**Background**
A supplier to machine builders fits loading cells to small lathes and mills, beside which people work without a fence. It needs a six-axis collaborative robot arm with a gripper for round workpieces. Its customers bolt the arm to their own machine tables and also fit tools of their own. The maker builds robots in a machining and assembly shop. It cannot get castings from metal moulds, and it assembles by hand. It will build 600 arms a year.

**Goals**
- Carry 10 kg at the tool face, gripper included, at a reach of 1,300 mm from the shoulder axis.
- Return to a point within ±0.1 mm.
- Turn at least 300° each way at every joint, and 140° at the elbow.
- Reach 100°/s at base and shoulder, 150°/s at the elbow and 200°/s at the wrist.
- Grip workpieces of 26 to 30 mm diameter and up to 2 kg, with at least twice the force that stops slipping at a friction of 0.15.
- Notice contact with a person anywhere along the arm, and stop. Hold position when power fails.
- Supply at least 2 A at 24 V for sensors at the tool.
- Let a fitter reach each drive's electronics while the arm stands on its table.

**Constraints**
- Mass with gripper: 40 kg at most, for lifting by two people.
- Supply: 48 V DC from an existing cabinet, 390 W averaged over a cycle. The cabinet also has a two-channel stop and a CAN FD bus.
- Air: 6 bar, switched by a valve beside the table.
- Tool face: ISO 9409-1-50-4-M6.
- Table: four M8 threads on a 174 mm circle, with two 6 mm pins on the same circle.
- Sealing: IP54 for the arm. Ambient: 0 to 45 °C.
- Safety: ISO 10218-1.

---

**What full reach asks of the shoulder**

The worst static case is the arm held level. The payload gives 10 × 9.81 × 1.3 = 128 N m at J2. I estimate the links beyond J2 at 22 kg, centred 0.62 m out: 22 × 9.81 × 0.62 = 134 N m. J2 must therefore hold about 262 N m for as long as the machine waits. At J3 the payload gives 10 × 9.81 × 0.68 = 67 N m, and with the links I estimate 105 N m.

**Links side by side**

With all links in one plane the elbow could not fold far. I set the upper arm 198 mm beside J1 and bring the forearm back to 34.5 mm. With its bend turned away, the forearm then passes the arm tube with 163.5 − 49.5 − 50 = 64 mm between faces. Lengths of 620, 559 and 121 mm add up to the 1,300 mm. Folded to 180°, the wrist centre would lie 620 − 559 = 61 mm above J2, inside the shoulder, whose top is at 123 mm. So the controller limits J3 to ±160°.

A fork would hold the wrist from both sides, but the root where its arms join would lie in the way when the wrist folds right back. The forearm instead bends 146 mm aside and holds the wrist from one side. J4, J5 and J6 still meet in one point, which keeps the joint angles simple to calculate.

**Three sizes of joint unit**

Planetary gears have backlash, which at 1.3 m would use up the ±0.1 mm. I choose strain wave gears with frameless 48 V motors, each built as a self-contained cartridge. Taking 75 % gear efficiency:

- J1 and J2, size 32: 3.2 × 120 × 0.75 = 288 N m from the motor. The gear's permissible mean of 281 N m governs, against 262 N m needed.
- J3, size 25: 1.8 × 100 × 0.75 = 135 N m, against about 105 N m.
- J4 to J6, size 17: 0.5 × 100 × 0.75 = 37.5 N m. The payload at the tool face asks 10 × 9.81 × 0.121 = 12 N m of J5.

The controller limits the joints to 346, 163 and 50 N m, below the gears' peaks of 459, 204 and 70 N m. On a level table J1 carries no weight in its own direction, but it takes the same overhang as J2, so it gets the same unit.

A crossed roller bearing round each gear takes the tilting load. J4 has the smallest ring under a long lever: about 89 N m, or 2 × 89,000 / 64 = 2.8 kN at the rollers, and about 3 kN with the weight itself, against 16 kN static. At J1 the figure is 2 × 346,000 / 116 = 6 kN, plus about 0.4 kN of weight, against 65 kN.

Spring-applied brakes sit on the motor shafts. At J2 one holds 5 × 120 = 600 N m, at J3 2.5 × 100 = 250 N m and at J4 to J6 0.6 × 100 = 60 N m.

**Feeling a touch**

Motor current alone is too coarse. With a quarter of the torque lost in the gear, 262 N m could hide about 65 N m, which is 50 N at the tool. I therefore put a 7075 disc between gear and driven link. Its hub takes the gear's torque and its rim is bolted to the bearing. The bearing carries the tilting, and strain gauges on four slit spokes read the torque.

A second encoder reads the output. At 20 bits, one step is 1,300 × 6.28 / 1,048,576 = 0.008 mm at full reach.

**Shells, tube and forearm**

The joint housings are hollow and branched. Without metal moulds for castings, sand casting round a core is the way to make them: A356, 4 mm walls, with stock where cartridges seat. The cartridge hangs on an internal shelf, and its motor end faces a large opening. PC-ABS caps close these openings. They carry no joint load, and moulding gives their curved skins and screw ribs in one step.

A cast upper arm would need a long core. A 6061 tube of 99 mm outside diameter, with 3 mm of wall at its seats, is simpler to hold straight. At 346 N m the full section there sees 346,000 / 21,100 = 16 MPa. Twelve countersunk holes raise that to roughly 22 MPa, and to about 3 × 22 = 66 MPa at their edges. 6061-T6 endures about 95 MPa in fatigue, so stiffness matters more than strength. Each end is bonded on a spigot 26 mm long and held by twelve M4 screws.

The forearm's bend rules out a straight tube, so it is cast. At its waist, 54.6 mm across with a 4 mm wall, even J3's full 163 N m gives 163,000 / 7,500 = 22 MPa, against a fatigue strength of about 60 MPa.

**Wires inside, air outside**

Slip rings would allow endless turning, but the brief needs only limited turns, and rings add wearing contacts to power and bus. Loose cores run through a hollow shaft in each joint, in a PTFE liner. They are gripped only at the drive board and at the far end of the next link, so the twist spreads along their length.

The liner in the small joints has a 9 mm bore. Two 4 mm air tubes beside the cores would fill about 70 % of it and leave the cores little room to slide. The air runs outside in a 26 mm conduit, through three holders strapped to the arm. A tool board in the flange makes 24 V for two M8 sockets, 1.5 A each.

**A gripper that centres**

Two flat jaws centre a round part in one direction only. Three jaws at 120° centre it fully. An electric drive would add mass at the wrist, and air is available, so one piston pulls a wedge with three 45° slots. Each jaw moves 6 mm, and the fingertips close on 23 to 35 mm.

The piston pulls 0.6 × π/4 × (42² − 10²) = 784 N. If half reaches the fingertips, friction holds 392 × 0.15 = 59 N, three times the weight of 2 kg. Wedge and jaws are hardened 42CrMo4 because they slide under load. The body is hard-anodised 7075.

A 2 kg steel bar of 26 mm is about 480 mm long. Held level, with its end at the gripper's cover, it pulls on the fingertips with 2 × 9.81 × 0.18 = 3.5 N m. At worst a single finger presses on it from above, at 60° to the level. Of that finger's third of the 392 N, the bar's weight leaves 119 N. Tips that grip over 17 mm would resist only 0.87 × 119 × 0.016 = 1.7 N m. The gripping faces are therefore 56 mm long and resist 0.87 × 119 × 0.055 = 5.7 N m.

**Building and repairing it**

1. Build each cartridge, run it in and test it on the bench.
2. Bond tube and knuckles in a jig that keeps J2 and J3 parallel.
3. Screw each cartridge to the link that it drives, slip its housing over it and screw that on through the cap opening. A dowel set off the bolt pitch allows one position only.
4. Lead the finished harness sections through on the way, connect them, and close gaskets and caps.
5. Fit gripper, air tubes and conduit.

For service, four screws release a cap. The drive board lies directly beneath, and it lifts off over the harness's lugs and plugs.

**Check against the brief**

- Payload and reach: not shown yet for 10 kg at 1,300 mm. The lengths add up, but the margin at J2 is only 7 % on estimated masses, and conduit and holders, which the sum leaves out, use some of it. A load centred 100 mm beyond the tool face uses another 10 N m. The sum must be repeated with weighed links; above 281 N m, they must become lighter or the gear larger, and above 288 N m the motor too.
- Repeatability: to be tested.
- Travel: the bare arm's joints turn ±360°, and ±160° at the elbow, which meets the target at every joint but J2. There it is missed on a flat table, which the upper arm strikes a little below level, so the controller stops J2 at ±90°. It is also missed with the dress pack on, because the conduit does not allow full turns and the controller must set less. With J5 folded right back, the fingertips also come very near the forearm, and a held workpiece can strike it. With the gripper on, the controller therefore stops J5 at ±110°. About 100 mm then stay free between gripper and forearm, room for a hand, but the target is missed there too. Will the buyer accept less than 300° in these cases and with the conduit on?
- Speed: designed for 120, 180 and 225°/s, at motor speeds of 2,400, 3,000 and 3,750 rpm; to be tested under load.
- Gripping: 23 to 35 mm is met. The threefold hold rests on the assumed half loss and on a workpiece that hangs in line with the gripper; to be tested. So is the hold on a long bar held level: 5.7 N m against 3.5 N m, on the same half loss, with the arm at rest and the bar pushed in up to the cover. Half the force would resist only 0.87 × 54 × 0.055 = 2.6 N m, so the brief's twofold force is missed for such a bar; longer gripping faces or a larger piston must be worked out. If power fails, the grip stays, because the valve beside the table is to be a 5/2 valve with two coils, which keeps its position. If air fails, the gripper lets go, since nothing locks the piston; a safe hold is missed there. A pilot-operated check valve at the closing port must trap the air, with a release by hand to free a caught finger. Its place on the gripper, the branch from the opening tube that pilots it and the way of the tubes round the flange have to be worked out.
- Contact and stopping, ISO 10218-1: to be tested. The brakes' holding torque is met: 600 N m against 262 at J2, 250 against 105 at J3, and 60 against the payload's 12 at J5. The two-channel stop cuts the brakes' supply by two contacts in series, and CAN FD reaches every drive board; both are still to be proved with the cabinet.
- Tool supply: met, 3 A in all against 2 A, but no more than 1.5 A at one socket.
- Access to electronics: met for the drive boards at all six joints. The strain gauges' small boards lie on the far side of the torque discs and cannot be reached through the caps. The joint must be unscrewed for them; will the buyer accept that?
- Mass: met at an estimated 34.2 kg against 40 kg; the first arm is to be weighed.
- Power: missed on the currents that the wiring is planned for. Motors, brakes and electronics with tool average (8 + 1 + 2) × 48 = 528 W, against 390 W. The controller must hold the motors to a mean of 5.1 A; what cycle that allows is to be worked out, then tested. Lifting at full reach and speed takes 262 × 2.09 / 0.75 = 730 W at J2's motor shaft for a moment.
- Tool face and table: met, with four M6 threads on 50 mm round a 31.5 mm recess, and four 9 mm holes and two 6 mm pin holes on 174 mm.
- IP54: to be tested. Without a gasket the base's floor plate would be the likeliest leak. It closes on 1 mm of rubber, and eight screws, 60 mm apart, keep the thin plate from bowing off it.
- 0 to 45 °C: to be tested. Gap pads lead heat from the three large drive boards into aluminium.

**Open points**

The model that follows does not have the gripper's check valve yet.

- Its release waits for that valve and its release by hand.
- It also waits for J2's load, the mean power and the grip on long bars to be settled.
- The first arm must show how far each joint may turn with the conduit on.
- The buyer has still to answer on travel and on the gauges' boards.

design.py (build123d, millimetres) builds the pieces and their assembly, and ends with product, the parts list, where each made piece names the folder of its shop programs. Its other words: bodies: what moves as one, the first standing still; joins: how the copies of a body hold; joints: a tree, each at 0 in the pose drawn; stops: copies that meet at the end of a range; loops: pins that close a linkage; couples: gears, screws, belts and cables; cables: drawn only; order: each copy with the way it comes from, and how far; show: about six seconds of the product at work; stands: false if it is held, hung or bolted down; mounted: what a wall, door or bench holds; yearly: how many are made in a year; spec: the ratings, loads, sizes and flows of such a product; drives: what moves each axis; tools: tool points with their payload; tolerances: datums, sizes and fits that matter, by piece. Part 1 of 5:

FILE: design.py
"""Six-axis collaborative arm, 10 kg at 1,300 mm, with a dress pack and a pneumatic three-finger gripper."""

import functools
import math
from dataclasses import dataclass

from build123d import *


# ---------------------------------------------------------------- axes
SHOULDER_HEIGHT = 152.5  # J2 above the mounting face
UPPER_ARM = 620  # J2 to J3
FOREARM = 559  # J3 to J5
FLANGE_FACE = 121  # J5 to the tool face
ARM_OFFSET = 198  # the tube's axis behind J1
ELBOW_OFFSET = 34.5  # J4 behind J1
WRIST_OFFSET = 146  # the forearm's end beside J4
J2, J3, J4, J5, J6 = 20.5, 132.5, 38, 74, 8

# ---------------------------------------------------------------- fits and fasteners
PILOT_PLAY = 0.04  # on the diameter, off the shaft
GEAR_PLAY = 0.02  # on the diameter, at the pilots that centre the gear's three parts
TUBE_PLAY = 0.01  # of the ground cable tube in its bearing and magnet ring
SEAT_PLAY = 0.14  # on the diameter, where a cartridge enters a casting
BOND_PLAY = 0.06  # on the diameter, for retaining compound
PRESS = 0.03  # interference
DRIVE_PRESS = 0.04  # of the wave generator on the ground shaft, and of the ground cable tube in its disc
PIN_PRESS = 0.02  # of a hardened pin in a ground hole
BEARING_PRESS = 0.01  # k5
BEARING_BOND = 0.03  # on the diameter, for retaining compound round a thin-section bearing, which a press fit would pinch
SOFT_PRESS = 0.1  # of a cable bush or a tube's liner
LEAD_IN = 0.5
REAM_RUN_ON = 1  # the drill goes so much deeper
JOINT_GAP = 1
BOLTS = 12  # in each bolt circle of a joint
CUP_BOLTS = 8
PLATE_SCREWS, CARRIER_SCREWS, BOARD_SCREWS, TOOL_POSTS = 3, 4, 3, 4
BOARD = 1.6
PITCH = {2: 0.4, 2.5: 0.45, 3: 0.5, 4: 0.7, 5: 0.8, 6: 1, 8: 1.25}
CLEAR = {2: 2.4, 2.5: 2.9, 3: 3.4, 4: 4.5, 5: 5.5, 6: 6.6, 8: 9}
CAP_HEAD = {2: (3.8, 1.5), 2.5: (4.5, 2), 3: (5.5, 2.5), 4: (7, 3), 5: (8.5, 4), 6: (10, 5), 8: (13, 6)}  # ISO 4762: head, key
SUNK_HEAD = {2: (4.48, 1.3), 2.5: (5.6, 1.5), 3: (6.72, 2), 4: (8.96, 2.5), 5: (11.2, 3)}  # ISO 10642: head, key
SUNK = 0.3  # a countersunk head below a round skin
ZERO_MARK = (2, 4)  # width and length of the notches on both sides of a joint


# ---------------------------------------------------------------- harness
@dataclass(frozen=True)
class Harness:
    """Loose cores on a ring, as they stand in a cable bush."""

    name: str
    core: float  # diameter of a power core
    plus: tuple  # angles of the motor rail's cores; the return's mirror them
    control: float  # angle of the control lead; the torque sensor's lead mirrors it
    ring: tuple  # radius in the bush, and where the cores lie together
    lug: tuple  # ring terminal: mm2, palm's width and thickness, reach from the screw, barrel's diameter and length

    angles = property(lambda h: (*h.plus, *(-angle for angle in h.plus), h.control))
    sizes = property(lambda h: (h.core,) * 2 * len(h.plus) + (CONTROL_LEAD,))
    radius = property(lambda h: h.ring[1] + h.core / 2)


TRUNK = Harness("Trunk", core=3, plus=(30, 90), control=150, ring=(3.8, 3.05), lug=(6, 9.5, 1.7, 18.25, 5.5, 8))  # base to J3: two cores of AWG 12 a pole
FEEDER = Harness("Feeder", core=2.7, plus=(45,), control=135, ring=(2.4, 1.95), lug=(2.5, 8, 1.6, 14, 4.2, 7))  # J3 to J6: one core of 2.5 mm2 a pole
CONTROL_LEAD, SENSOR_LEAD, BRAKE_LEAD, BUTTON_LEAD = 2.7, 2, 1.4, 1.5  # the first has four loose cores of 1.1, the second six of 0.6
TOOL_RETURN, TOOL_LUG = 1.1, (0.5, 8, 0.8, 14, 3, 5)
TERMINAL_SIZES = {3: (7, 2), 4: (7, 2), 5: (10, 3)}  # screw terminals on the drive boards, by thread: width, pins in a row
TERMINAL_H, TERMINAL_THREAD, TERMINAL_SCREW = 8, 7.5, 8
TERMINAL_PIN = (1.13, 2.5, 1.85)  # side, length, its hole
TIE = (2.5, 1, 4.5)  # cable tie: width, thickness, head
BEND, ARCH = 3.3, 19  # a lead's bend radius, in diameters; how high the leads cross a drive board


# ---------------------------------------------------------------- joint cartridges
@dataclass(frozen=True)
class Cartridge:
    """One size of joint. z = 0 is the torque disc's face on the driven link; +z runs through gear and motor to the boards."""

    size: int  # of the strain wave gear
    ratio: int
    bolt: int  # thread of the three bolt circles
    disc: tuple  # thickness, hub radius, inner radius of the rim, spoke width, beam width
    ring: tuple  # crossed roller bearing: bore, race, outside, outer ring's width, outer bolt circle
    seam: float  # where the driven link ends
    spline: tuple  # circular spline: outside, width, bolt circle
    cup: tuple  # flexspline: length before the teeth, boss, boss thickness, bore, bolt circle, thread
    housing: tuple  # motor housing: outside, flange, flange thickness, mounting circle, front wall
    motor: tuple  # outside, stack, end winding, stator bore, rotor bore, slots, poles
    bearing: tuple  # motor bearings: bore, outside, width
    spring: tuple  # wave spring behind the rear one: waves in a turn, thickness
    seal: tuple  # shaft seal: outside, width
    shaft: tuple  # motor shaft: bore, seat of its magnet ring
    tube: tuple  # cable tube: outside, bore
    tube_seal: tuple  # in the wave generator's nose: outside, width
    tube_seat: float  # outside of the tube's rear bearing
    brake: tuple  # outside, height, screw circle
    lead: float  # diameter of the motor's lead
    lead_cores: tuple  # its loose cores: their diameter, then circle and count of each layer
    board: tuple  # drive board: outside, hole for the cable bush
    screws: tuple  # lengths: rim, spline, mounting, cup, carrier
    dowel: float  # length; it is as thick as the bolts
    gauge_board_x: float
    harness: tuple  # the one through the link, and the one through the joint
    terminals: tuple  # thread, radius and angle on the drive board: motor rail, return, and on the large board the feeder's motor rail, behind its fuse
    control_sockets: tuple  # x, y, angle, for each harness
    gauge_socket: tuple  # x, y, angle
    motor_socket: tuple  # size, with its plug

    rim = property(lambda j: j.disc[0] - DISC_STEP)
    spline_z = property(lambda j: j.disc[0] + j.cup[0])
    front_z = property(lambda j: j.spline_z + j.spline[1])
    seat_z = property(lambda j: j.front_z + j.housing[2])
    wall_z = property(lambda j: j.front_z + j.housing[4])
    stack_z = property(lambda j: j.wall_z + 1 + j.motor[2])
    plate_z = property(lambda j: j.stack_z + j.motor[1] + j.motor[2] + 2)
    plate = property(lambda j: j.bearing[2] + WAVE_SPRING + 2)
    brake_z = property(lambda j: j.plate_z + j.plate)
    carrier_z = property(lambda j: j.brake_z + BRAKE_FLANGE)
    shaft_end = property(lambda j: j.brake_z + j.brake[1] + 1 + ENCODER_RING)
    reader_z = property(lambda j: j.shaft_end + READ_GAP)
    tube_end = property(lambda j: j.reader_z + BOARD + READ_GAP + ENCODER_RING)
    tube_bearing = property(lambda j: (j.tube[0], j.tube_seat, TUBE_BEARING))
    tube_bearing_z = property(lambda j: j.tube_end - ENCODER_RING - RING_HUB - TUBE_BEARING)
    board_z = property(lambda j: j.tube_end + BOARD_SPACER)
    register = property(lambda j: j.motor[0] + 1)  # the motor housing's bore for rear plate and carrier
    cam_bore = property(lambda j: j.bearing[0] - 1)
    opening = property(lambda j: j.ring[4] / 2 - 1.5 * j.bolt)  # radius of the cable way in the driven link
    thread = property(lambda j: j.screws[0] - j.ring[3] - j.disc[0] + 1.5)  # depth of its tapped holes
    shelf = property(lambda j: j.screws[2] - j.housing[2])  # thickness of the flange that carries the cartridge


WAVE_SPRING, SPRING_TURNS = 3, 3  # fitted height
BRAKE_FLANGE, BRAKE_HUB = 2, 11
FLATS_OVER, FLATS_PLAY = 0.4, 0.1  # the brake's hub slides on two flats, so much wider than the magnet ring's seat
CARRIER_PILOT, CARRIER_GRIP = 3, 6  # how far the carrier enters the motor housing, and its screws the rear plate
LEAD_WAY = (6, 5, 4)  # the carrier's opening: inward of the motor's lead, on each side of its way, corner radius
BOARD_SPACER, BOARD_SPACER_D = 3, 6
GAP_PAD, GAP_PAD_X = (8, 46, 3.5), -27  # between the large board's bridge and the carrier, drawn as thick as it is cut
READ_GAP = 2.7  # magnet ring to the reader's board; the heads stand 0.5 from the rings
READER_W, READER_ANGLE, READ_HEAD, READ_WINDOW = 10, 22.5, 4, 6.5
ENCODER_RING, RING_HUB = 4, 1
TUBE_BEARING = 4  # width of the cable tube's rear bearing
RING_SCREW = (2, 6)  # set screw of a magnet ring: thread, length
GREASE_SHIELD = 0.25
SPLINE_PILOT, SPLINE_COLLAR = 3, 2.5  # how far the motor housing and the output bearing's inner ring reach over the circular spline
DISC_STEP = 1.5  # the output bearing's outer ring sits over it
DISC_LIP, LIP_PLAY = 3, 0.4  # the cable tube is pressed against it, and the tube's liner runs through it
RETAINERS, RETAINER = 3, (2.5, 8, 4.5)  # keep the disc on its bearing until the rim screws are in: thread, length, grip
DISC_DOWEL, MOUNT_DOWEL = 180, 3  # angles; the second stands off the bolts' pitch, so a cartridge goes into its housing one way only
GAUGE_RELIEF = 1  # hub and spokes stand back from the driven link
GAUGE_BOARD = (14, 44, 36)  # width, length, between its screws
GAUGE_SPACER = 2.5
GAUGE = (6, 2.2, 0.2)
GAUGE_PAD_X, GAUGE_PADS = 4.2, (-3, -9, 3, 9)  # on the gauge board, for each gauge in turn
GAP_SEAL = (3, 4)  # section: radial, axial; a seal maker cuts these lip seals to size. Seals are drawn as plain rings
LEAD_SLEEVE = 1  # wall of the grommet round the motor's lead
LEAD_ANGLE, LEAD_SLOT = 180, 3.2  # the motor's lead passes the rear plate here; its cores are laid in through a slot, with their plug on
NOTCH_ANGLE, NOTCH_INSET = 154, 4  # the leads of motor and brake pass the drive board's edge here
EDGE_SOCKET_ANGLE, EDGE_SOCKET_INSET = 138, 4.5  # the brake's socket; the guiding button's mirrors it
PLATE_SCREW_ANGLE = 30
LINER, LINER_FLARE = 0.5, 2
BUSH_LENGTH, BUSH_FLANGE = 3, 1
# Sockets, with their plugs
CONTROL_SOCKET, BRAKE_SOCKET, SIGNAL_SOCKET, SENSOR_SOCKET, BUTTON_SOCKET = (11, 6.5, 10), (5.8, 4.3, 7), (10.8, 4.3, 7), (7.2, 10.8, 4.3), (4, 2.9, 6.3)
SENSOR_SOCKET_X, SENSOR_Y = -5.8, -2.8  # on the gauge board
ENCODER_HEADER = (5.1, 3.4, READ_GAP + ENCODER_RING + BOARD_SPACER)
TOOL_HEADER, TOOL_HEADER_R = (15.8, 4.3, 7), 18
TOOL_INLET, TOOL_INLET_AT, TOOL_INLET_PEG = (9.7, 20, 7.4), (-9, 4), -2.2

LARGE = Cartridge(size=32, ratio=120, bolt=5, disc=(12, 30.5, 46, 16, 6), ring=(88, 116, 142, 23, 132), seam=24, spline=(110, 14, 100), cup=(24, 54, 9, 26, 40, 8),
                  housing=(107, 130, 10, 118, 15), motor=(100, 20, 6, 75, 62, 24, 28), bearing=(30, 47, 9), spring=(5.5, 0.65), seal=(37, 4), shaft=(24, 27),
                  tube=(20, 18), tube_seal=(30, 4), tube_seat=27, brake=(68, 24, 76), lead=6, board=(88, 15), screws=(45, 40, 20, 20, 40), dowel=18,
                  gauge_board_x=46.5, gauge_socket=(-3.5, -36, 0), motor_socket=(21.7, 7.4, 17), lead_cores=(1.4, (1.8, 3), (4.6, 9)),
                  harness=(TRUNK, TRUNK), terminals=((5, 34, 45), (4, 34, -45), (3, 34, 72)), control_sockets=((10, -34, 180), (-3.5, 36.5, 0)))
MEDIUM = Cartridge(size=25, ratio=100, bolt=4, disc=(10, 24, 35, 12, 5), ring=(68, 90, 110, 17, 102), seam=19, spline=(85, 10, 75), cup=(21, 41, 7.5, 20, 30, 6),
                   housing=(91, 108, 8, 100, 13), motor=(85, 17, 5.5, 63, 51, 18, 20), bearing=(25, 37, 7), spring=(4.5, 0.6), seal=(32, 4), shaft=(19, 22),
                   tube=(17, 15), tube_seal=(25, 4), tube_seat=23, brake=(68, 20, 76), lead=6, board=LARGE.board, screws=(35, 30, 16, 16, 35), dowel=14,
                   gauge_board_x=33.5, gauge_socket=LARGE.gauge_socket, motor_socket=LARGE.motor_socket, lead_cores=LARGE.lead_cores,
                   harness=(TRUNK, FEEDER), terminals=LARGE.terminals, control_sockets=LARGE.control_sockets)
SMALL = Cartridge(size=17, ratio=100, bolt=3, disc=(8, 18, 29, 9, 6), ring=(47, 64, 80, 16, 74), seam=17, spline=(60, 6.5, 54), cup=(17, 29, 5.5, 14.5, 21, 4),
                  housing=(66, 79, 6, 73, 12), motor=(60, 10, 4.5, 43, 33, 18, 20), bearing=(17, 30, 7), spring=(4.5, 0.45), seal=(23, 3), shaft=(13, 15),
                  tube=(12, 10), tube_seal=(18, 3), tube_seat=18, brake=(44, 15, 52), lead=4, board=(64, 10), screws=(30, 20, 12, 12, 30), dowel=12,
                  gauge_board_x=18, gauge_socket=(-5.7, -22.5, 90), motor_socket=(12.7, 4.4, 17), lead_cores=(1.7, (2.1, 3)),
                  harness=(FEEDER, FEEDER), terminals=((3, 25, 50), (4, 25, -50)), control_sockets=((4.3, -24.5, 180), (1.5, 24.5, 0)))


# ---------------------------------------------------------------- joint housings
@dataclass(frozen=True)
class Pod:
    """A joint's housing with its cap. z is the motor's axis, toward the cap; the branch to the neighbouring link runs along +y."""

    joint: Cartridge
    body: tuple  # (radius, z) from the mouth to the crown
    branch: tuple  # (radius, y) from inside the body to its end
    blend: float
    seam: tuple  # height on the axis, slant
    relief: tuple  # the cap's sunk crown: lower edge, tongue's tip, tongue's half width at tip and root
    drives: Cartridge = None  # the cartridge whose output is screwed to the branch

    mouth = property(lambda p: p.body[0][1])
    end = property(lambda p: p.branch[-1][1])
    origin = property(lambda p: p.mouth - JOINT_GAP - p.joint.seam)  # of its cartridge
    seat = property(lambda p: p.origin + p.joint.seat_z)


WALL = 4
CAST_STOCK = 2  # left on a casting for machining
SILL = 12  # how far the shoulder's floor runs on into the cable way to J2
CAP_WALL = 3
RELIEF_DEPTH, RELIEF_BEVEL = 1.4, (1.6, 1.2)
GASKET, GASKET_SHEET = 1, 1.5  # the gap under a cap, and the foam that it squeezes by a third
CAP_SCREW_ANGLES = (-135, -45, 20, 160)  # the rear pair
CAP_SCREW_DROP = 7  # below the seam
CAP_SCREW = (2.5, 14, 2)  # thread, length, pilot hole
CAP_RIB = (5, 8, 4)  # thickness, depth, length past the screw
CAP_PAD = (3.5, 0.15, 1)  # the milled pad that a rib is drawn against: radius, play, stock on the casting

SHOULDER = Pod(LARGE, ((77, -92.5), (79, -60), (80.7, -28), (81.1, -4), (79.5, 40), (76.3, 64), (71.8, 81), (64, 97), (54.5, 109.5), (44, 118.5), (30, 122), (0, 123)),
               ((74, 0), (75.5, 45), (80, 85), (81, 112)), 8, (53.5, 27), (108, 28, 16, 21), LARGE)
LOWER_KNUCKLE = Pod(LARGE, ((81, -85), (82, -50), (81.2, 0), (79.3, 30), (76, 55), (68.5, 77), (56, 88), (32, 93), (0, 94)),
                    ((76.5, 0), (76.2, 40), (75.2, 72), (73.7, 106)), 6, (56, 19), (86, 42, 16, 20))
UPPER_KNUCKLE = Pod(MEDIUM, ((64, -74.5), (66.5, -40), (67.5, 0), (66.5, 30), (64, 50), (59, 66), (47, 76), (26, 80), (0, 81)),
                    ((65, 0), (64.8, 25), (63.8, 55), (61.5, 85)), 6, (48, 19), (74, 37, 12, 15))
ELBOW = Pod(SMALL, ((50, -83), (53, -60), (55.5, -36), (55.8, -24), (55.1, 0), (53.2, 26), (48.3, 55), (41, 74), (34.5, 84), (25, 92), (13, 94.6), (0, 95)),
            ((49, 0), (52, 28), (57.5, 45), (63, 60), (64.7, 73), (64, 88)), 8, (29, 37), (79, 15, 9, 14), MEDIUM)
WRIST_KNUCKLE = Pod(SMALL, ((48, -60), (52.5, -30), (54.5, 0), (54, 30), (52, 52), (48, 63), (38, 71), (20, 74.3), (0, 75)),
                    ((50, 0), (50, 30), (50.4, 52), (51, 68)), 7, (52, 12), (70, 49, 8, 10))
WRIST = Pod(SMALL, ((46, -67), (50.2, -38), (52.2, -11), (51, 28), (47.4, 53), (40, 76), (33, 88), (29.5, 95), (28, 102), (24.5, 106), (16, 107.3), (0, 107.5)),
            ((44, 0), (44.5, 40), (46.5, 66), (47.5, 85)), 8, (27, 28), (83, 19, 9, 12), SMALL)
BUTTON = (22, 6, 98.5)  # hand-guiding button on the wrist cap: width, height, place
BUTTON_SLOT = (6, 3.2, 32, 12)  # under it, for the plug on its lead: width, height, from this radius, depth

# ---------------------------------------------------------------- base
BASE_TOP, BASE_R, BASE_FLARE_R = 59, 78, 79.5
FOOT_R, FOOT_H, FOOT_FLAT = 97, 14, 88
FOOT_CIRCLE, FOOT_HOLE, FOOT_SPOT, FOOT_SEAT = 174, 9, 14, 12  # four M8
FOOT_PIN, FOOT_PIN_DEPTH = 6, 8
BASE_ROOM_R, BASE_ROOM_H = 71, 16
FLOOR_PLATE = (160, 1.52, 5, 152)  # diameter, thickness, its recess, screw circle
FLOOR_GASKET = (143, 1)  # bore, thickness
FLOOR_PLATE_Z = FLOOR_PLATE[2] - FLOOR_GASKET[1] - FLOOR_PLATE[1]  # the plate's underside
PAD_W, PAD_TOP, PAD_CORNER, PAD_BLEND = 54, 43, 12, 2.5
SOCKET_Z, SOCKET_HOLE, SOCKET_SCREWS = 23, 18, 38
EARTH_R, EARTH_ANGLE, EARTH_SPOT, EARTH_THREAD, EARTH_LUG = 63, -60, 9.5, 8.5, 0.8  # earth screw in the base, on a bare spot face
GROMMET_AT, GROMMET = (-146, -128), (92, 66, 4.5)  # outside, bore, height; its sleeve in the table is left off

# ---------------------------------------------------------------- upper arm
TUBE_D, TUBE_BORE, TUBE_SEAT = 99, 92.1, 93
TUBE_FROM, TUBE_TO = LOWER_KNUCKLE.end, UPPER_ARM - UPPER_KNUCKLE.end
SPIGOT_LENGTH, SPIGOT_BORE, SPIGOT_FOOT = 26, 76, 1.5  # and the radius at its foot
TUBE_SCREWS, TUBE_SCREW_AT = 12, 16
LOWER_COLLAR = ((73.7, 0), (73.2, 11), (57, 32))  # (radius, height)
UPPER_COLLAR = ((61.5, 0), (60, 14), (53.5, 25))
COLLAR_WALL, COLLAR_SPLIT, COLLAR_GAP = 3, 0.5, 0.4
COLLAR_SCREW = (6, 6)  # degrees beside the split, height above the knuckle
COLLAR_RIBS = ((-84, -2.5), (-84, 2.5), (-42, 0), (0, 0), (42, 0), (84, -2.5), (84, 2.5))  # angle and offset, a pair under each screw

# ---------------------------------------------------------------- forearm: (y, z, radius) along its middle
FOREARM_ROWS = ((0, 84, 50), (0, 98, 47.6), (0.5, 122, 43.3), (1, 150, 38.4), (3, 183, 33.6), (12, 220, 30), (31, 260, 28.5), (59, 302, 28.3), (87, 343, 28),
                (115, 384, 27.6), (137, 420, 27.3), (144.6, 446, 28.3), (145.8, 462, 30.3), (146, 472, 34), (146, 479, 40.5), (146, 484, 47.5), (146, 487, 50.2), (146, 491, 51))
FOREARM_BOLTS, FOREARM_CIRCLE, FOREARM_SEAT, FOREARM_HOLE = 8, 82, 5, 7
FOREARM_SCREW, FOREARM_SPOT, FOREARM_THREAD = (6, 16, 4), (10.4, 13), 12.5  # low head: thread, length, head height; tightened to 5 N m
FOREARM_DOWEL = (5, 12, 5)  # diameter, length, how far it enters the forearm
FOREARM_PILOT = (66, 3)
FOREARM_WAY = 48
NECK_PLATE, KNUCKLE_PLATE, KNUCKLE_FILLET = 18, 14, 5

# ---------------------------------------------------------------- tool flange, ISO 9409-1-50-4-M6
FLANGE_D = 90
FLANGE_BACK = -WRIST.mouth + JOINT_GAP
ISO_CIRCLE, ISO_THREAD, ISO_PIN, ISO_RECESS, ISO_BOSS, ISO_DEPTH = 50, 6, 6, 31.5, 63, 6
TRIM_RING = (86, 9)  # bore, length
FLANGE_ROOM = (60, 108)  # diameter, floor
TOOL_SOCKET_ANGLES, TOOL_SOCKET_Z, TOOL_FLAT, TOOL_FLAT_Z = (-120, -30), 104, 42, 96
TOOL_SOCKET_THREAD = 10  # M10 x 1: its tap drill's hole lets the plug on the socket's lead through
TOOL_BOARD = (54, 44, 6)  # outside, circle of its posts, their length
TOOL_GAP_PAD, TOOL_GAP_PAD_AT = (16, 14, 7), (2, 1)  # between the board, beside its 24 V converter, and the flange's floor, drawn as thick as it is cut
TOOL_NOTCH = (23, 12)  # for each socket's flat lead: from this radius, width

# ---------------------------------------------------------------- gripper; z = 0 on the adapter
ADAPTER_D, ADAPTER_H = 78, 18
JAW_ANGLE = -120  # of the first jaw, on the flange
ADAPTER_SEAT = 9  # under its screws' heads
LID_D, LID_H = 71, 4
LID_PILOT = (30, 2)
LID_PLUG, LID_SEAL_Z = 7.8, 5.7  # its plug in the cylinder: top, middle of the O-ring
LID_CIRCLE, LID_SCREW, LID_THREAD = 56, (3, 10), 7.5  # three screws close the cylinder, on the arm or off it
BODY_DOWEL, BODY_DOWEL_ANGLE, DOWEL_SLOT = (4, 14, 5), 210, 1  # diameter, length, how far it enters body and adapter; it clocks the gripper in a radial slot
BODY_FROM, BODY_WAIST, BODY_TOP = LID_H, 23, 48
BODY_D, BODY_END = 68, 45
BODY_FLAT, BODY_FLANK = 33.5, 30.5  # below and above the screws' seat
FACE_CIRCLE, FACE_THREAD = 40, 6  # three M5 between the jaws
BODY_CIRCLE, BODY_SEAT = 60, 28
CYLINDER_D, CYLINDER_TOP, ROD_D, WEDGE_HUB = 42, 20.5, 10, 10.5
PISTON_Z, PISTON_H, STROKE = 11.5, 6, 6
PISTON_HUB = (9, 0.5)  # radius, height: only this meets the cylinder's end, so the air gets at the rest
GUIDE_FLOOR, GUIDE_W, TOOTH_W, TOOTH_H, TOOTH_Z = 26, 11, 15, 2, (31.7, 36.3, 40.9)
GUIDE_PLAY = 0.1
WEDGE_PIN, FIN = (12.5, 35.3, 3), (18.5, 12, 4)  # pin: x, z, diameter; fin: reach, height, thickness
JAW_TOP, JAW_FROM, JAW_STEP, JAW_END = 50, 9, 17, 40
FORK_W, FORK = 5, ((13.3, JAW_TOP), (20.5, 39.7))  # the slot for the fin, in two steps of (reach, height)
FINGER_SCREWS, FINGER_SEAT = (22, 35.5), 10
FINGER_W, FINGER_H, FINGER_FOOT, FINGER_ROOT, FINGER_EDGE = 13, 59, 15, 3, 0.8
FINGER_FROM, FINGER_STEM, FINGER_TIP = 14.5, 27.5, (56, 2)  # gripping face, from the tip: length, how far it stands proud
SENSOR_SLOT = (BODY_SEAT, 1.5)  # across each flank: height, depth
BODY_EDGE = 0.8  # chamfer round its face
END_HOLES = (7.6, 45, 2.5, 4)  # beside each jaw: from the middle, height, diameter, depth
COVER_D, COVER_H, COVER_CIRCLE = 27.5, 1.52, 21
PORTS = ((82, 9), (46, 11))  # angle from the first jaw and height: opens, closes
PORT_DEPTH, RISER_R = 5, 24.5  # the closing port rises to a groove over the piston
RISER_PLUG = (3, 3, 4)  # the sealed set screw in the riser's foot: thread, length, depth of its thread
BRACKET = (22, 10, 22, 6, 14)  # bracket for a position switch under each jaw: width, from, to, its screws beside the middle, their height; no switches are fitted
SWITCH_HOLE = (5, 19.3, 3, 6)  # beside the middle, height, diameter, depth

# ---------------------------------------------------------------- dress pack
CONDUIT_D = 26
BAND_W, BAND_T = 15, 2.5
BAND_SEAM = (5.5, 0.5, 0.3)  # stitched along each edge: from the middle, width, depth
ARM_TAIL, FOREARM_TAIL = 115, 185  # degrees from the saddle to the end of a band's outer layer
SADDLE = (34, 28, 13, 15)  # along the arm, across, height over the vee's root, the vee's slope
SADDLE_SCREWS = 25
SADDLE_PAD = 1.5
SWIVEL_D, SWIVEL_H = 42, 4
HOLDER_RISE = 21  # swivel plate to the conduit's middle
HOLDER_WALL = 4.5
HOLDER_COLLAR = (21, 3, 4.5)  # the swivel's rim over the foot: diameter, from, to
CLIP_BORE, CLIP_W, CLIP_T, CLIP_REACH, CLIP_HOLE = 25, 12, 1.4, 20.5, 5.3  # the P-clip that grips the conduit's end
CLIP_ANGLE, CLIP_SEAT, CLIP_SPACER = 223.5, 37.5, 10  # from the first jaw; its spot face on the adapter
TUBE_HOLDERS, TUBE_HOLDER_ANGLE = (192, 456), 4
FOREARM_HOLDER = (23.5, 246, 27, 29.1, 38)  # y, z, lean and radius of the forearm there, angle round it

# ---------------------------------------------------------------- frames
ALONG_Y = Rot(-90, 0, 0)
FLIP = Rot(180, 0, 0)
UPPER_ARM_AT = Pos(0, ARM_OFFSET, SHOULDER_HEIGHT) * Rot(0, -J2, 0)
ELBOW_AT = UPPER_ARM_AT * Pos(0, ELBOW_OFFSET - ARM_OFFSET, UPPER_ARM) * Rot(0, -J3, 0)
FOREARM_AT = ELBOW_AT * Rot(0, 0, -J4)
WRIST_AT = FOREARM_AT * Pos(0, 0, FOREARM) * Rot(0, J5, 0)
FLANGE_AT = WRIST_AT * Rot(0, 0, J6)
GRIPPER_AT = FLANGE_AT * Pos(0, 0, FLANGE_FACE + ADAPTER_H) * Rot(0, 0, JAW_ANGLE)
PODS = {1: SHOULDER, 2: LOWER_KNUCKLE, 3: UPPER_KNUCKLE, 4: ELBOW, 5: WRIST_KNUCKLE, 6: WRIST}
POD_AT = {1: Pos(0, 0, SHOULDER_HEIGHT), 2: UPPER_ARM_AT * ALONG_Y * Rot(0, 0, 180), 3: UPPER_ARM_AT * Pos(0, 0, UPPER_ARM) * ALONG_Y,
          4: ELBOW_AT * Rot(0, 180, 0), 5: FOREARM_AT * Pos(0, WRIST_OFFSET, FOREARM) * ALONG_Y, 6: WRIST_AT * Rot(0, 180, 0)}
JOINT_AT = {k: POD_AT[k] * Pos(0, 0, pod.origin) for k, pod in PODS.items()}
CLOCK = {SHOULDER: -J2, ELBOW: J3, WRIST: -J5}
UP = (Align.CENTER, Align.CENTER, Align.MIN)
DOWN = (Align.CENTER, Align.CENTER, Align.MAX)


# ================================================================ sketches and places
def broken(points):
    """The corners of a half section; a third number chamfers that corner."""
    out = []
    for before, point, after in zip([points[-1], *points], points, [*points[1:], points[0]]):
        if len(point) == 2:
            out.append(point)
            continue
        for other in (before, after):
            share = point[2] / math.dist(point[:2], other[:2])
            out.append((point[0] + (other[0] - point[0]) * share, point[1] + (other[1] - point[1]) * share))
    return out


def half_section(points):
    """The sketch of a turned piece, from (radius, z) corners."""
    return Face(Wire.make_polygon([(r, 0, z) for r, z in broken(points)]))


def ring_section(bore, outside, low, high, edge=0.0):
    corners = [(bore / 2, low), (outside / 2, low), (outside / 2, high), (bore / 2, high)]
    return half_section([(*c, edge) if edge and c[0] else c for c in corners])


def contour(rows, inset=0.0):
    """A smooth line in XZ through (radius, z) rows, set in by a wall; a line that ends on the axis ends level."""
    points = [Vector(r, 0, z) for r, z in rows]
    closed = rows[-1][0] == 0
    ends = [(points[1] - points[0]).normalized(), Vector(-1, 0, 0) if closed else (points[-1] - points[-2]).normalized()]
    line = Edge.make_spline(points, ends)
    if inset:
        shares = [k / (2 * len(rows)) for k in range(2 * len(rows) + 1)]
        line = Edge.make_spline([line @ s + Vector(-(line % s).Z, 0, (line % s).X) * inset for s in shares], ends)
    return line


def flowing_section(rows, inset=0.0):
    """The half section under a contour."""
    line = contour(rows, inset)
    a, b = line @ 0, line @ 1
    corners = [b, *([Vector(0, 0, b.Z)] if b.X > 1e-6 else []), Vector(0, 0, a.Z), a]
    return Face(Wire([line, *(Edge.make_line(p, q) for p, q in zip(corners, corners[1:]))]))


def circle_of(diameter, count, z=0.0, start=0.0):
    return [Rot(0, 0, start + 360 * k / count) * Pos(diameter / 2, 0, z) for k in range(count)]


def radial(radius, angle, z):
    """A place on a round skin, with its z pointing outward."""
    return Rot(0, 0, angle) * Pos(radius, 0, z) * Rot(0, 90, 0)


def tapped(thread, depth):
    """Half section of a blind tapped hole below z = 0, with the tap drill's run-on and point."""
    core, end = (thread - PITCH[thread]) / 2, depth + 2 * PITCH[thread]
    return half_section([(0, 0), (thread / 2, 0), (thread / 2, -depth), (core, -depth), (core, -end), (0, -end - 0.6 * core)])


def drilled(size, depth):
    """Half section of a blind hole below z = 0, with the drill's point."""
    return half_section([(0, 0), (size / 2, 0), (size / 2, -depth), (0, -depth - 0.3 * size)])


def reamed(size, depth):
    """Half section of a blind dowel hole below z = 0."""
    drill, end = size / 2 - 0.1, depth + REAM_RUN_ON
    return half_section([(0, 0), (size / 2, 0), (size / 2, -depth), (drill, -depth), (drill, -end), (0, -end - 0.6 * drill)])


def countersunk(thread, depth):
    """Half section of a clearance hole for a countersunk head whose top is at z = 0."""
    head, hole = SUNK_HEAD[thread][0] / 2, CLEAR[thread] / 2
    return half_section([(0, 1.5), (head + 1.5, 1.5), (hole, hole - head), (hole, -depth), (0, -depth)])


def holes(section, places):
    """A hole of this half section at each place."""
    cutter = Solid.revolve(section, 360, Axis.Z)
    return [cutter.moved(place) for place in places]


def zero_mark(place):
    """A notch in a rim; the place lies on the rim's edge, with x outward and z into the piece."""
    width, length = ZERO_MARK
    with BuildPart() as notch:
        with BuildSketch(Plane(place * Pos(width, 0))):
            SlotCenterToCenter(2 * width, width)
        extrude(amount=length)
    return notch.part


# ================================================================ skins
def pod_body(pod, inset=0.0):
    return Solid.revolve(flowing_section(pod.body, inset), 360, Axis.Z).rotate(Axis.Z, -20)


def pod_branch(pod, inset=0.0):
    return Solid.revolve(flowing_section(pod.branch, inset), 360, Axis.Z).rotate(Axis.Z, 70).rotate(Axis.X, -90)


@functools.cache
def pod_skin(pod):
    """Housing and cap as one body: the branch runs into the pod with a blend."""
    with BuildPart() as skin:
        add(pod_body(pod))
        add(pod_branch(pod))
        curved = [f for f in skin.faces() if f.geom_type != GeomType.PLANE]
        fillet([e for e in curved[0].edges() if any(e.is_same(other) for other in curved[1].edges())], pod.blend)
    return skin.part


def seam_plane(pod, offset=0.0):
    height, slant = pod.seam
    return Plane(Pos(0, 0, height) * Rot(slant, 0, 0)).offset(offset)


@functools.cache
def cap_relief(pod):
    """What is sunk into a cap: its crown, and a tongue that runs down the front."""
    edge, tip, narrow, wide = pod.relief
    reach = 100
    with BuildPart() as relief:
        with BuildSketch(Plane.XZ) as tongue:
            Polygon((-narrow, tip), (narrow, tip), (wide, edge), (reach, edge), (reach, edge + reach), (-reach, edge + reach), (-reach, edge), (-wide, edge), align=None)
            fillet(tongue.vertices().group_by(Axis.Y)[1].sort_by(Axis.X)[1:3], min(wide + 2, 0.45 * (edge - tip)))
            fillet(tongue.vertices().group_by(Axis.Y)[0], narrow)
        extrude(amount=reach)
        with Locations((0, reach / 2, edge)):
            Box(2 * reach, reach, reach, align=UP)
        add(pod_body(pod, RELIEF_DEPTH), mode=Mode.SUBTRACT)
    return relief.part


@functools.cache
def relieved_skin(pod):
    """The skin with the cap's relief sunk into it, and the relief's edge bevelled."""
    skin, relief = pod_skin(pod), cap_relief(pod)
    with BuildPart() as part:
        add(skin)
        add(relief, mode=Mode.SUBTRACT)
        flank = part.faces().sort_by_distance((0, -pod.body[1][0], pod.body[1][1]))[0]
        step = part.faces().filter_by(lambda f: f.geom_type in (GeomType.PLANE, GeomType.CYLINDER) and f.center().Z > 1).edges()
        chamfer([e for e in flank.edges() if any(e.is_same(other) for other in step)], *RELIEF_BEVEL, reference=flank)
    return part.part


def forearm_sections(rows):
    """Circles square to the forearm's middle line, level at both ends."""
    middle = [Vector(0, y, z) for y, z, _ in rows]
    ways = [Vector(0, 0, 1), *((b - a).normalized() + (c - b).normalized() for a, b, c in zip(middle, middle[1:], middle[2:])), Vector(0, 0, 1)]
    return [Face(Wire.make_circle(row[2], Plane(at, x_dir=(-1, 0, 0), z_dir=way))) for row, at, way in zip(rows, middle, ways)]


@functools.cache
def forearm_skin():
    with BuildPart() as skin:
        loft(forearm_sections(FOREARM_ROWS))
    return skin.part


def base_skin(stock=0.0):
    """The base's outside; stock is left on top, underside and connector pad."""
    lean = math.tan(math.radians(2))
    with BuildPart() as skin:
        with BuildSketch(Plane.XZ) as side:
            Polygon((0, -stock), (FOOT_R + stock * lean, -stock), (FOOT_R - FOOT_H * lean, FOOT_H), (BASE_FLARE_R, FOOT_H + 5), (BASE_R, BASE_TOP), *([(BASE_R - stock * lean, BASE_TOP + stock)] if stock else []), (0, BASE_TOP + stock), align=None)
            fillet(side.vertices().sort_by_distance((BASE_FLARE_R, FOOT_H + 5, 0))[0], 8)
            fillet(side.vertices().sort_by_distance((FOOT_R, FOOT_H, 0))[0], 3)
        revolve(axis=Axis.Z)
        with BuildSketch(Plane.XZ.offset(BASE_R - 10)) as pad:
            Polygon((-PAD_W / 2 - stock * lean, -stock), (PAD_W / 2 + stock * lean, -stock), (PAD_W / 2 - PAD_TOP * lean, PAD_TOP), (PAD_TOP * lean - PAD_W / 2, PAD_TOP), align=None)
            fillet(pad.vertices().group_by(Axis.Y)[-1], PAD_CORNER)
        extrude(amount=30)
        fillet(skin.edges().sort_by_distance((0, -BASE_R, PAD_TOP))[0], PAD_BLEND)
        split(bisect_by=Plane((0, -FOOT_FLAT - stock, PAD_TOP), z_dir=(0, 1, -lean * bool(stock))))
    return skin.part


# ================================================================ housings
def recess_section(j):
    """The seat of a torque disc in the link that it drives, in the cartridge's coordinates."""
    r = (j.ring[2] + SEAT_PLAY) / 2
    return half_section([(0, 0), (r, 0), (r, j.seam - LEAD_IN), (r + LEAD_IN, j.seam), (0, j.seam)])


def rim_places(j, z=0.0):
    return circle_of(j.ring[4], BOLTS, z, 180 / BOLTS)


def mounting_places(j, z=0.0):
    """A dowel takes the place of the first screw."""
    return circle_of(j.housing[3], BOLTS, z)[1:]


def disc_dowel_place(j, z=0.0):
    return Rot(0, 0, DISC_DOWEL) * Pos(j.ring[4] / 2, 0, z)


def mount_dowel_place(j, z=0.0):
    return Rot(0, 0, MOUNT_DOWEL) * Pos(j.housing[3] / 2, 0, z)


def dowel_depth(j):
    return j.dowel - j.rim + 0.5


def output_seat(j, place):
    """Recess, tapped holes and dowel hole for a cartridge's output."""
    return (holes(recess_section(j), [place]) + holes(tapped(j.bolt, j.thread), [place * p for p in rim_places(j)])
            + holes(reamed(j.bolt, dowel_depth(j)), [place * disc_dowel_place(j)]))


def branch_face(pod):
    """Where the driven cartridge stands on a pod's branch."""
    return Pos(0, pod.end - pod.drives.seam, 0) * ALONG_Y * Rot(0, 0, 180 + CLOCK[pod])


def branch_end(pod):
    return Pos(0, pod.end, 0) * ALONG_Y


def mouth_mark(pod):
    return Rot(0, 0, -90) * Pos(pod.body[0][0], 0, pod.mouth)


def branch_mark(pod):
    return branch_end(pod) * Rot(0, 0, 90) * Pos(pod.branch[-1][0], 0, 0) * FLIP


def branch_way(pod):
    """Where the branch's end wall begins, and the radius of the cored way through it."""
    if pod.drives:
        return pod.end - pod.drives.seam - pod.drives.thread - 5, pod.drives.opening
    if pod is WRIST_KNUCKLE:
        return pod.end - NECK_PLATE, FOREARM_WAY / 2
    return pod.end - KNUCKLE_PLATE, SPIGOT_BORE / 2


def shelf_radius(j):
    """The shelf's rear is faced out to here, for the screws' heads."""
    return j.housing[3] / 2 + CAP_HEAD[j.bolt][0] / 2 + 1.25


@functools.cache
def cap_fixings(pod):
    """For each screw of a cap: its angle, the place of its head, and radius and height where it enters the cap's rib."""
    line, inner = contour(pod.body), contour(pod.body, WALL)
    steps = [k / 600 for k in range(601)]
    skin, wall = [line @ s for s in steps], [inner @ s for s in steps]
    height, rise = pod.seam[0], math.tan(math.radians(pod.seam[1]))
    out = []
    for angle in CAP_SCREW_ANGLES:
        on_seam = lambda p: abs(p.Z - height - rise * p.X * math.sin(math.radians(angle)))
        level = round(min(skin, key=on_seam).Z - CAP_SCREW_DROP)
        k = min(range(len(skin)), key=lambda i: abs(skin[i].Z - level))
        lean = round(math.degrees(math.asin(-(line % steps[k]).X)))
        rib = round(min(wall, key=on_seam).X - 1.5, 1)
        head = Rot(0, 0, angle) * Pos(round(skin[k].X - SUNK, 1), 0, level) * Rot(0, 90 - lean, 0)
        out.append((angle, head, rib, level - (skin[k].X - rib) * math.tan(math.radians(lean))))
    return out


@functools.cache
def pod_room(pod, stock=0.0):
    """The cored inside of a housing, above the shelf that carries its cartridge."""
    j, (wall_y, way) = pod.joint, branch_way(pod)
    floor = pod.seat + j.shelf + CAST_STOCK
    with BuildPart() as room:
        add(pod_branch(pod, WALL))
        split(bisect_by=Plane.XZ.offset(-wall_y))
        if pod in (LOWER_KNUCKLE, UPPER_KNUCKLE):
            fillet(room.edges().sort_by(Axis.Y)[-1], KNUCKLE_FILLET)
        add(pod_body(pod, WALL))
        with Locations((0, 0, floor)):
            Cylinder(j.ring[2] / 2 + 8 if pod in (LOWER_KNUCKLE, UPPER_KNUCKLE) else 150, 100, align=DOWN, mode=Mode.SUBTRACT)
        with Locations(Pos(0, wall_y - 1, 0) * ALONG_Y):
            Cylinder(way, pod.end + SPIGOT_LENGTH + 40 - wall_y, align=UP)
        if pod is SHOULDER:  # its cable way reaches below the shelf: a sill ties the shelf to the branch's end wall
            with Locations((0, wall_y, floor)):
                Box(2 * way, 2 * SILL, way, align=DOWN, mode=Mode.SUBTRACT)
        for angle, _, rib, level in cap_fixings(pod):  # pads behind the cap's screws
            with Locations(radial(rib + CAP_PAD[1] - stock, angle, level) * Rot(0, 0, 180)):
                Cone(CAP_PAD[0] - stock * 8 / 7, CAP_PAD[0] + 8, 7 + stock, align=UP, mode=Mode.SUBTRACT)
    return room.part


def mouth_profile(pod):
    """The bores for a cartridge: gap seal, room round the bearing, pilot in the shelf."""
    j = pod.joint
    seal, room, pilot, back = j.ring[2] / 2 + GAP_SEAL[0], j.ring[2] / 2 + 1, j.housing[0] / 2, pod.seat + j.shelf
    return [(0, pod.mouth), (seal + LEAD_IN, pod.mouth), (seal, pod.mouth + LEAD_IN), (seal, pod.mouth + GAP_SEAL[1]), (room, pod.mouth + GAP_SEAL[1]), (room, pod.seat),
            (pilot, pod.seat, LEAD_IN), (pilot, back), (shelf_radius(j), back), (shelf_radius(j), back + CAST_STOCK + 1), (0, back + CAST_STOCK + 1)]


def tube_screw_places():
    return [radial(TUBE_D / 2 - SUNK, (k + 0.5) * 360 / TUBE_SCREWS, TUBE_SCREW_AT) for k in range(TUBE_SCREWS)]


def collar_screw_places(radius):
    return [radial(radius, side + way * (90 - COLLAR_SCREW[0]), COLLAR_SCREW[1]) for side in (0, 180) for way in (-1, 1)]


def forearm_bolt_places(z=0.0):
    return circle_of(FOREARM_CIRCLE, FOREARM_BOLTS, z, 180 / FOREARM_BOLTS)


def forearm_dowel_place(z=0.0):
    return Pos(FOREARM_CIRCLE / 2, 0, z)


def spigot(pod):
    """Diameter and length of the spigot on a knuckle's branch."""
    return FOREARM_PILOT if pod is WRIST_KNUCKLE else (TUBE_SEAT, SPIGOT_LENGTH)


def housing(pod):
    j, skin, room = pod.joint, pod_skin(pod), pod_room(pod)
    marks = [zero_mark(mouth_mark(pod))] + ([] if pod is WRIST_KNUCKLE else [zero_mark(branch_mark(pod))])
    with BuildPart() as part:
        add(skin)
        split(bisect_by=seam_plane(pod, -GASKET / 2), keep=Keep.BOTTOM)
        if not pod.drives:
            diameter, length = spigot(pod)
            with Locations(branch_end(pod)):
                Cylinder((diameter - BOND_PLAY) / 2, length, align=UP)
            chamfer(part.edges().sort_by(Axis.Y)[-1], LEAD_IN)
        if pod in (LOWER_KNUCKLE, UPPER_KNUCKLE):
            fillet(part.edges().filter_by(GeomType.CIRCLE).sort_by_distance((TUBE_SEAT / 2, pod.end, 0))[0], SPIGOT_FOOT)
        add(room, mode=Mode.SUBTRACT)
        revolve(half_section(mouth_profile(pod)), Axis.Z, mode=Mode.SUBTRACT)
        with Locations(mounting_places(j, pod.seat)):
            Cylinder(CLEAR[j.bolt] / 2, j.shelf, align=UP, mode=Mode.SUBTRACT)
        with Locations(mount_dowel_place(j, pod.seat)):
            Cylinder(j.bolt / 2, j.shelf, align=UP, mode=Mode.SUBTRACT)
        add(marks, mode=Mode.SUBTRACT)
        add(holes(countersunk(CAP_SCREW[0], 10), [head * Rot(0, 0, 90) for _, head, _, _ in cap_fixings(pod)]), mode=Mode.SUBTRACT)
        if pod.drives:
            add(output_seat(pod.drives, branch_face(pod)), mode=Mode.SUBTRACT)
        elif pod is WRIST_KNUCKLE:
            add(holes(tapped(FOREARM_SCREW[0], FOREARM_THREAD), [branch_end(pod) * p for p in forearm_bolt_places()]), mode=Mode.SUBTRACT)
            add(holes(reamed(FOREARM_DOWEL[0] - PRESS, FOREARM_DOWEL[1] - FOREARM_DOWEL[2]), [branch_end(pod) * forearm_dowel_place()]), mode=Mode.SUBTRACT)
        else:
            for thread, places in ((4, tube_screw_places()), (3, collar_screw_places(TUBE_D / 2))):
                with Locations([branch_end(pod) * p for p in places]):
                    Cylinder(thread / 2, 14, align=DOWN, mode=Mode.SUBTRACT)
    return part.part


@functools.cache
def cap_room(pod):
    """All that lies under and inside a cap, less the four ribs that take its screws."""
    thick, depth, past = CAP_RIB
    ribs = []
    for angle, _, radius, level in cap_fixings(pod):
        foot = Plane(Rot(0, 0, angle) * Pos(radius - depth, 0, level - past))
        with BuildPart() as rib:
            with BuildSketch(foot):
                Rectangle(depth + 6, thick, align=(Align.MIN, Align.CENTER))
            extrude(amount=110, taper=-0.5)
            split(bisect_by=seam_plane(pod, GASKET / 2))
            with BuildSketch(foot):
                Rectangle(depth - 0.1, thick, align=(Align.MIN, Align.CENTER))
            extrude(amount=25, taper=-0.5)
        ribs.append(rib.part)
    with BuildPart() as room:
        with BuildSketch(seam_plane(pod, GASKET / 2)):
            Rectangle(500, 500)
        extrude(amount=-300)
        add(pod_body(pod, CAP_WALL))
        add(ribs, mode=Mode.SUBTRACT)
    return room.part


def cap(pod):
    skin, room = relieved_skin(pod), cap_room(pod)
    with BuildPart() as part:
        add(skin)
        add(room, mode=Mode.SUBTRACT)
        with Locations([head for _, head, _, _ in cap_fixings(pod)]):
            Cylinder(CAP_SCREW[2] / 2, 18, align=DOWN, mode=Mode.SUBTRACT)
        if pod is WRIST:
            with BuildSketch(Plane.XZ.offset(BUTTON_SLOT[2])):
                with Locations((0, BUTTON[2])):
                    SlotOverall(*BUTTON_SLOT[:2])
            extrude(amount=-BUTTON_SLOT[3], mode=Mode.SUBTRACT)
    return part.part


def gasket(pod):
    """Closed-cell foam, stuck on the housing and drawn as thick as it is cut.."""
    plane, skin = seam_plane(pod), pod_skin(pod)
    outside, inside = (plane.to_local_coords(Face.make_rect(400, 400, plane).intersect(body).faces()[0]) for body in (skin, pod_body(pod, WALL)))
    with BuildPart() as part:
        extrude(outside, GASKET_SHEET, dir=(0, 0, 1))
        extrude(inside, GASKET_SHEET, both=True, mode=Mode.SUBTRACT)
    return part.part


def make_shoulder_housing():
    return housing(SHOULDER)


def make_shoulder_cap():
    return cap(SHOULDER)


def make_shoulder_gasket():
    return gasket(SHOULDER)


def make_lower_knuckle_housing():
    return housing(LOWER_KNUCKLE)


def make_lower_knuckle_cap():
    return cap(LOWER_KNUCKLE)


def make_lower_knuckle_gasket():
    return gasket(LOWER_KNUCKLE)


def make_upper_knuckle_housing():
    return housing(UPPER_KNUCKLE)


def make_upper_knuckle_cap():
    return cap(UPPER_KNUCKLE)


def make_upper_knuckle_gasket():
    return gasket(UPPER_KNUCKLE)


def make_elbow_housing():
    return housing(ELBOW)


def make_elbow_cap():
    return cap(ELBOW)


def make_elbow_gasket():
    return gasket(ELBOW)


def make_wrist_knuckle_housing():
    return housing(WRIST_KNUCKLE)


def make_wrist_knuckle_cap():
    return cap(WRIST_KNUCKLE)


def make_wrist_knuckle_gasket():
    return gasket(WRIST_KNUCKLE)


def make_wrist_housing():
    return housing(WRIST)


def make_wrist_cap():
    return cap(WRIST)


def make_wrist_gasket():
    return gasket(WRIST)


def foot_places(z=0.0):
    return circle_of(FOOT_CIRCLE, 4, z, 45)


def floor_screw_places(z):
    return [p * FLIP for p in circle_of(FLOOR_PLATE[3], 8, z, 22.5)]

BASE_MARK = Rot(0, 0, -90) * Pos(BASE_R, 0, BASE_TOP + ZERO_MARK[1] / 2) * FLIP
SOCKET_AT = Pos(0, -FOOT_FLAT, SOCKET_Z) * Rot(90, 0, 0)
EARTH_AT = Rot(0, 0, EARTH_ANGLE) * Pos(EARTH_R, 0, BASE_ROOM_H + 1.5) * FLIP


def base_room():
    """The cored inside."""
    with BuildPart() as room:
        with BuildSketch(Plane.XZ) as side:
            Polygon((0, 0), (BASE_ROOM_R, 0), (BASE_ROOM_R - 0.6, BASE_ROOM_H), (LARGE.opening - 0.7, BASE_ROOM_H), (LARGE.opening + 0.8, BASE_TOP), (0, BASE_TOP), align=None)
            fillet(side.vertices().sort_by_distance((BASE_ROOM_R, BASE_ROOM_H, 0))[0], 3)
        revolve(axis=Axis.Z)
    return room.part


def make_base():
    skin, room, mark = base_skin(), base_room(), zero_mark(BASE_MARK)
    with BuildPart() as part:
        add(skin)
        add([room, mark], mode=Mode.SUBTRACT)
        add(output_seat(LARGE, JOINT_AT[1]), mode=Mode.SUBTRACT)
        Cylinder(FLOOR_PLATE[0] / 2 + 0.5, FLOOR_PLATE[2], align=UP, mode=Mode.SUBTRACT)
        add(holes(tapped(3, 6), floor_screw_places(FLOOR_PLATE[2])), mode=Mode.SUBTRACT)
        with Locations(foot_places(FOOT_SEAT)):
            Cylinder(FOOT_HOLE / 2, FOOT_SEAT, align=DOWN, mode=Mode.SUBTRACT)
            Cylinder(FOOT_SPOT / 2, 20, align=UP, mode=Mode.SUBTRACT)
        add(holes(reamed(FOOT_PIN, FOOT_PIN_DEPTH), [p * FLIP for p in circle_of(FOOT_CIRCLE, 2)]), mode=Mode.SUBTRACT)
        with Locations(SOCKET_AT):
            Cylinder(SOCKET_HOLE / 2, 36, align=DOWN, mode=Mode.SUBTRACT)
        add(holes(tapped(3, 6.5), [SOCKET_AT * p for p in circle_of(SOCKET_SCREWS, 2)]), mode=Mode.SUBTRACT)
        with BuildSketch(Plane(EARTH_AT * Pos(-6, 0))):
            SlotCenterToCenter(12, EARTH_SPOT)
        extrude(amount=5, mode=Mode.SUBTRACT)
        add(holes(tapped(4, EARTH_THREAD), [EARTH_AT]), mode=Mode.SUBTRACT)
    return part.part


def make_floor_gasket():
    with BuildPart() as part:
        revolve(ring_section(FLOOR_GASKET[0], FLOOR_PLATE[0], 0, FLOOR_GASKET[1]), Axis.Z)
        with Locations(floor_screw_places(0)):
            Hole(CLEAR[3] / 2)
    return part.part


def make_floor_plate():
    with BuildPart() as part:
        Cylinder(FLOOR_PLATE[0] / 2, FLOOR_PLATE[1], align=UP)
        with Locations(floor_screw_places(0)):
            Hole(CLEAR[3] / 2)
    return part.part


TUBE_ENDS = (Pos(0, 0, TUBE_FROM), Pos(0, 0, TUBE_TO) * FLIP)


def arm_tube_profile():
    r, seat, bore, deep = TUBE_D / 2, TUBE_SEAT / 2, TUBE_BORE / 2, SPIGOT_LENGTH + 2
    return [(seat, TUBE_FROM, SPIGOT_FOOT), (r, TUBE_FROM, 0.3), (r, TUBE_TO, 0.3), (seat, TUBE_TO, SPIGOT_FOOT),
            (seat, TUBE_TO - deep), (bore, TUBE_TO - deep - 1), (bore, TUBE_FROM + deep + 1), (seat, TUBE_FROM + deep)]


def make_arm_tube():
    with BuildPart() as part:
        revolve(half_section(arm_tube_profile()), Axis.Z)
        for end in TUBE_ENDS:
            add(holes(countersunk(4, 5), [end * p for p in tube_screw_places()]), mode=Mode.SUBTRACT)
            with Locations([end * p for p in collar_screw_places(TUBE_D / 2)]):
                Cylinder(CLEAR[3] / 2, 10, mode=Mode.SUBTRACT)
    return part.part


def collar_outside(rows):
    """A collar's half, before it is hollowed."""
    with BuildPart() as part:
        revolve(half_section([(0, 0), *rows, (0, rows[-1][1])]), Axis.Z)
        split(bisect_by=Plane((COLLAR_SPLIT / 2, 0, 0), z_dir=(1, 0, -0.01)))
        split(bisect_by=Plane.XY.offset(COLLAR_GAP))
    return part.part


def collar_room(rows):
    """Its hollow, between ribs that stand on the tube."""
    (r0, _), (r1, h1), (r2, h2) = rows
    w, bore = COLLAR_WALL, TUBE_D / 2 + 0.1
    with BuildPart() as room:
        revolve(half_section([(0, 0), (r0 - w, 0), (r1 - w, h1 - 0.8), (r2 - 1.3, h2 - w), (0, h2 - w)]), Axis.Z)
        for angle, aside in COLLAR_RIBS:
            with BuildSketch(Plane(Rot(0, 0, angle) * Pos(62, aside, 0))):
                Rectangle(30, 1.3)
            extrude(amount=h2, taper=-0.6, mode=Mode.SUBTRACT)
        Cone(bore + 0.3, bore, h2, align=UP)
    return room.part


def collar_screw_radius(rows):
    (r0, _), (r1, h1), _ = rows
    return round(r0 + (r1 - r0) * COLLAR_SCREW[1] / h1 - SUNK, 1)


def collar_half(rows):
    outside, room = collar_outside(rows), collar_room(rows)
    with BuildPart() as part:
        add(outside)
        add(room, mode=Mode.SUBTRACT)
        add(holes(countersunk(3, 4), collar_screw_places(collar_screw_radius(rows))[:2]), mode=Mode.SUBTRACT)
    return part.part


def make_lower_collar_half():
    return collar_half(LOWER_COLLAR)


def make_upper_collar_half():
    return collar_half(UPPER_COLLAR)


FOREARM_FACE = Pos(0, 0, FOREARM_ROWS[0][1] + SMALL.seam) * Rot(0, 0, 180 + J4) * FLIP
FOREARM_END = Pos(0, WRIST_OFFSET, FOREARM_ROWS[-1][1]) * FLIP
FOREARM_MARK = Rot(0, 0, -90) * Pos(FOREARM_ROWS[0][2], 0, FOREARM_ROWS[0][1])


@functools.cache
def forearm_room():
    """The cored inside, run out through both ends."""
    rows = [(0, FOREARM_FACE.position.Z + SMALL.thread + 5, 44.8), *FOREARM_ROWS[3:12], (WRIST_OFFSET, 470, FOREARM_WAY / 2 + WALL + 1)]
    with BuildPart() as room:
        loft(forearm_sections([(y, z, r - WALL) for y, z, r in rows]))
        with Locations((0, 0, rows[0][1] + 1)):
            Cylinder(SMALL.opening, 80, align=DOWN)
        with Locations((0, WRIST_OFFSET, rows[-1][1] - 1)):
            Cylinder(FOREARM_WAY / 2, 70, align=UP)
    return room.part


def make_forearm():
    skin, room, mark = forearm_skin(), forearm_room(), zero_mark(FOREARM_MARK)
    with BuildPart() as part:
        add(skin)
        add([room, mark], mode=Mode.SUBTRACT)
        add(output_seat(SMALL, FOREARM_FACE), mode=Mode.SUBTRACT)
        r, deep = FOREARM_PILOT[0] / 2, FOREARM_PILOT[1] + 0.5
        add(holes(half_section([(0, 0), (r + LEAD_IN, 0), (r, LEAD_IN), (r, deep), (0, deep)]), [FOREARM_END]), mode=Mode.SUBTRACT)
        with Locations([FOREARM_END * p for p in forearm_bolt_places(FOREARM_SEAT)]):
            Cylinder(FOREARM_HOLE / 2, FOREARM_SEAT, align=DOWN, mode=Mode.SUBTRACT)
            Cylinder(FOREARM_SPOT[0] / 2, FOREARM_SPOT[1], align=UP, mode=Mode.SUBTRACT)
        add(holes(reamed(FOREARM_DOWEL[0], FOREARM_DOWEL[2] + 0.5), [FOREARM_END * forearm_dowel_place() * FLIP]), mode=Mode.SUBTRACT)
    return part.part


FLANGE_SEAT = Pos(0, 0, FLANGE_BACK + SMALL.seam) * Rot(0, 0, 180 - J6) * FLIP
FLANGE_MARK = Rot(0, 0, -90) * Pos(FLANGE_D / 2, 0, FLANGE_BACK + TRIM_RING[1])


def tool_flange_profile():
    r, seat, floor = FLANGE_D / 2, (SMALL.ring[2] + SEAT_PLAY) / 2, FLANGE_FACE - ISO_DEPTH
    ring_end, disc = FLANGE_BACK + TRIM_RING[1], FLANGE_BACK + SMALL.seam
    return [(0, FLANGE_ROOM[1]), (FLANGE_ROOM[0] / 2, FLANGE_ROOM[1]), (FLANGE_ROOM[0] / 2, disc + 10), (SMALL.opening, disc + 7), (SMALL.opening, disc), (seat, disc), (seat, FLANGE_BACK, LEAD_IN),
            (TRIM_RING[0] / 2 - 0.05, FLANGE_BACK, LEAD_IN), (TRIM_RING[0] / 2 - 0.05, ring_end), (r, ring_end), (r, FLANGE_FACE - 1, 2.5), (ISO_BOSS / 2, FLANGE_FACE - 1),
            (ISO_BOSS / 2, FLANGE_FACE), (ISO_RECESS / 2, FLANGE_FACE, LEAD_IN), (ISO_RECESS / 2, floor), (0, floor)]


def iso_places(z):
    return circle_of(ISO_CIRCLE, 4, z, 45)


def tool_socket_places():
    return [radial(TOOL_FLAT, angle, TOOL_SOCKET_Z) for angle in TOOL_SOCKET_ANGLES]


def tool_post_places(z):
    return [p * FLIP for p in circle_of(TOOL_BOARD[1], TOOL_POSTS, z, sum(TOOL_SOCKET_ANGLES) / 2)]
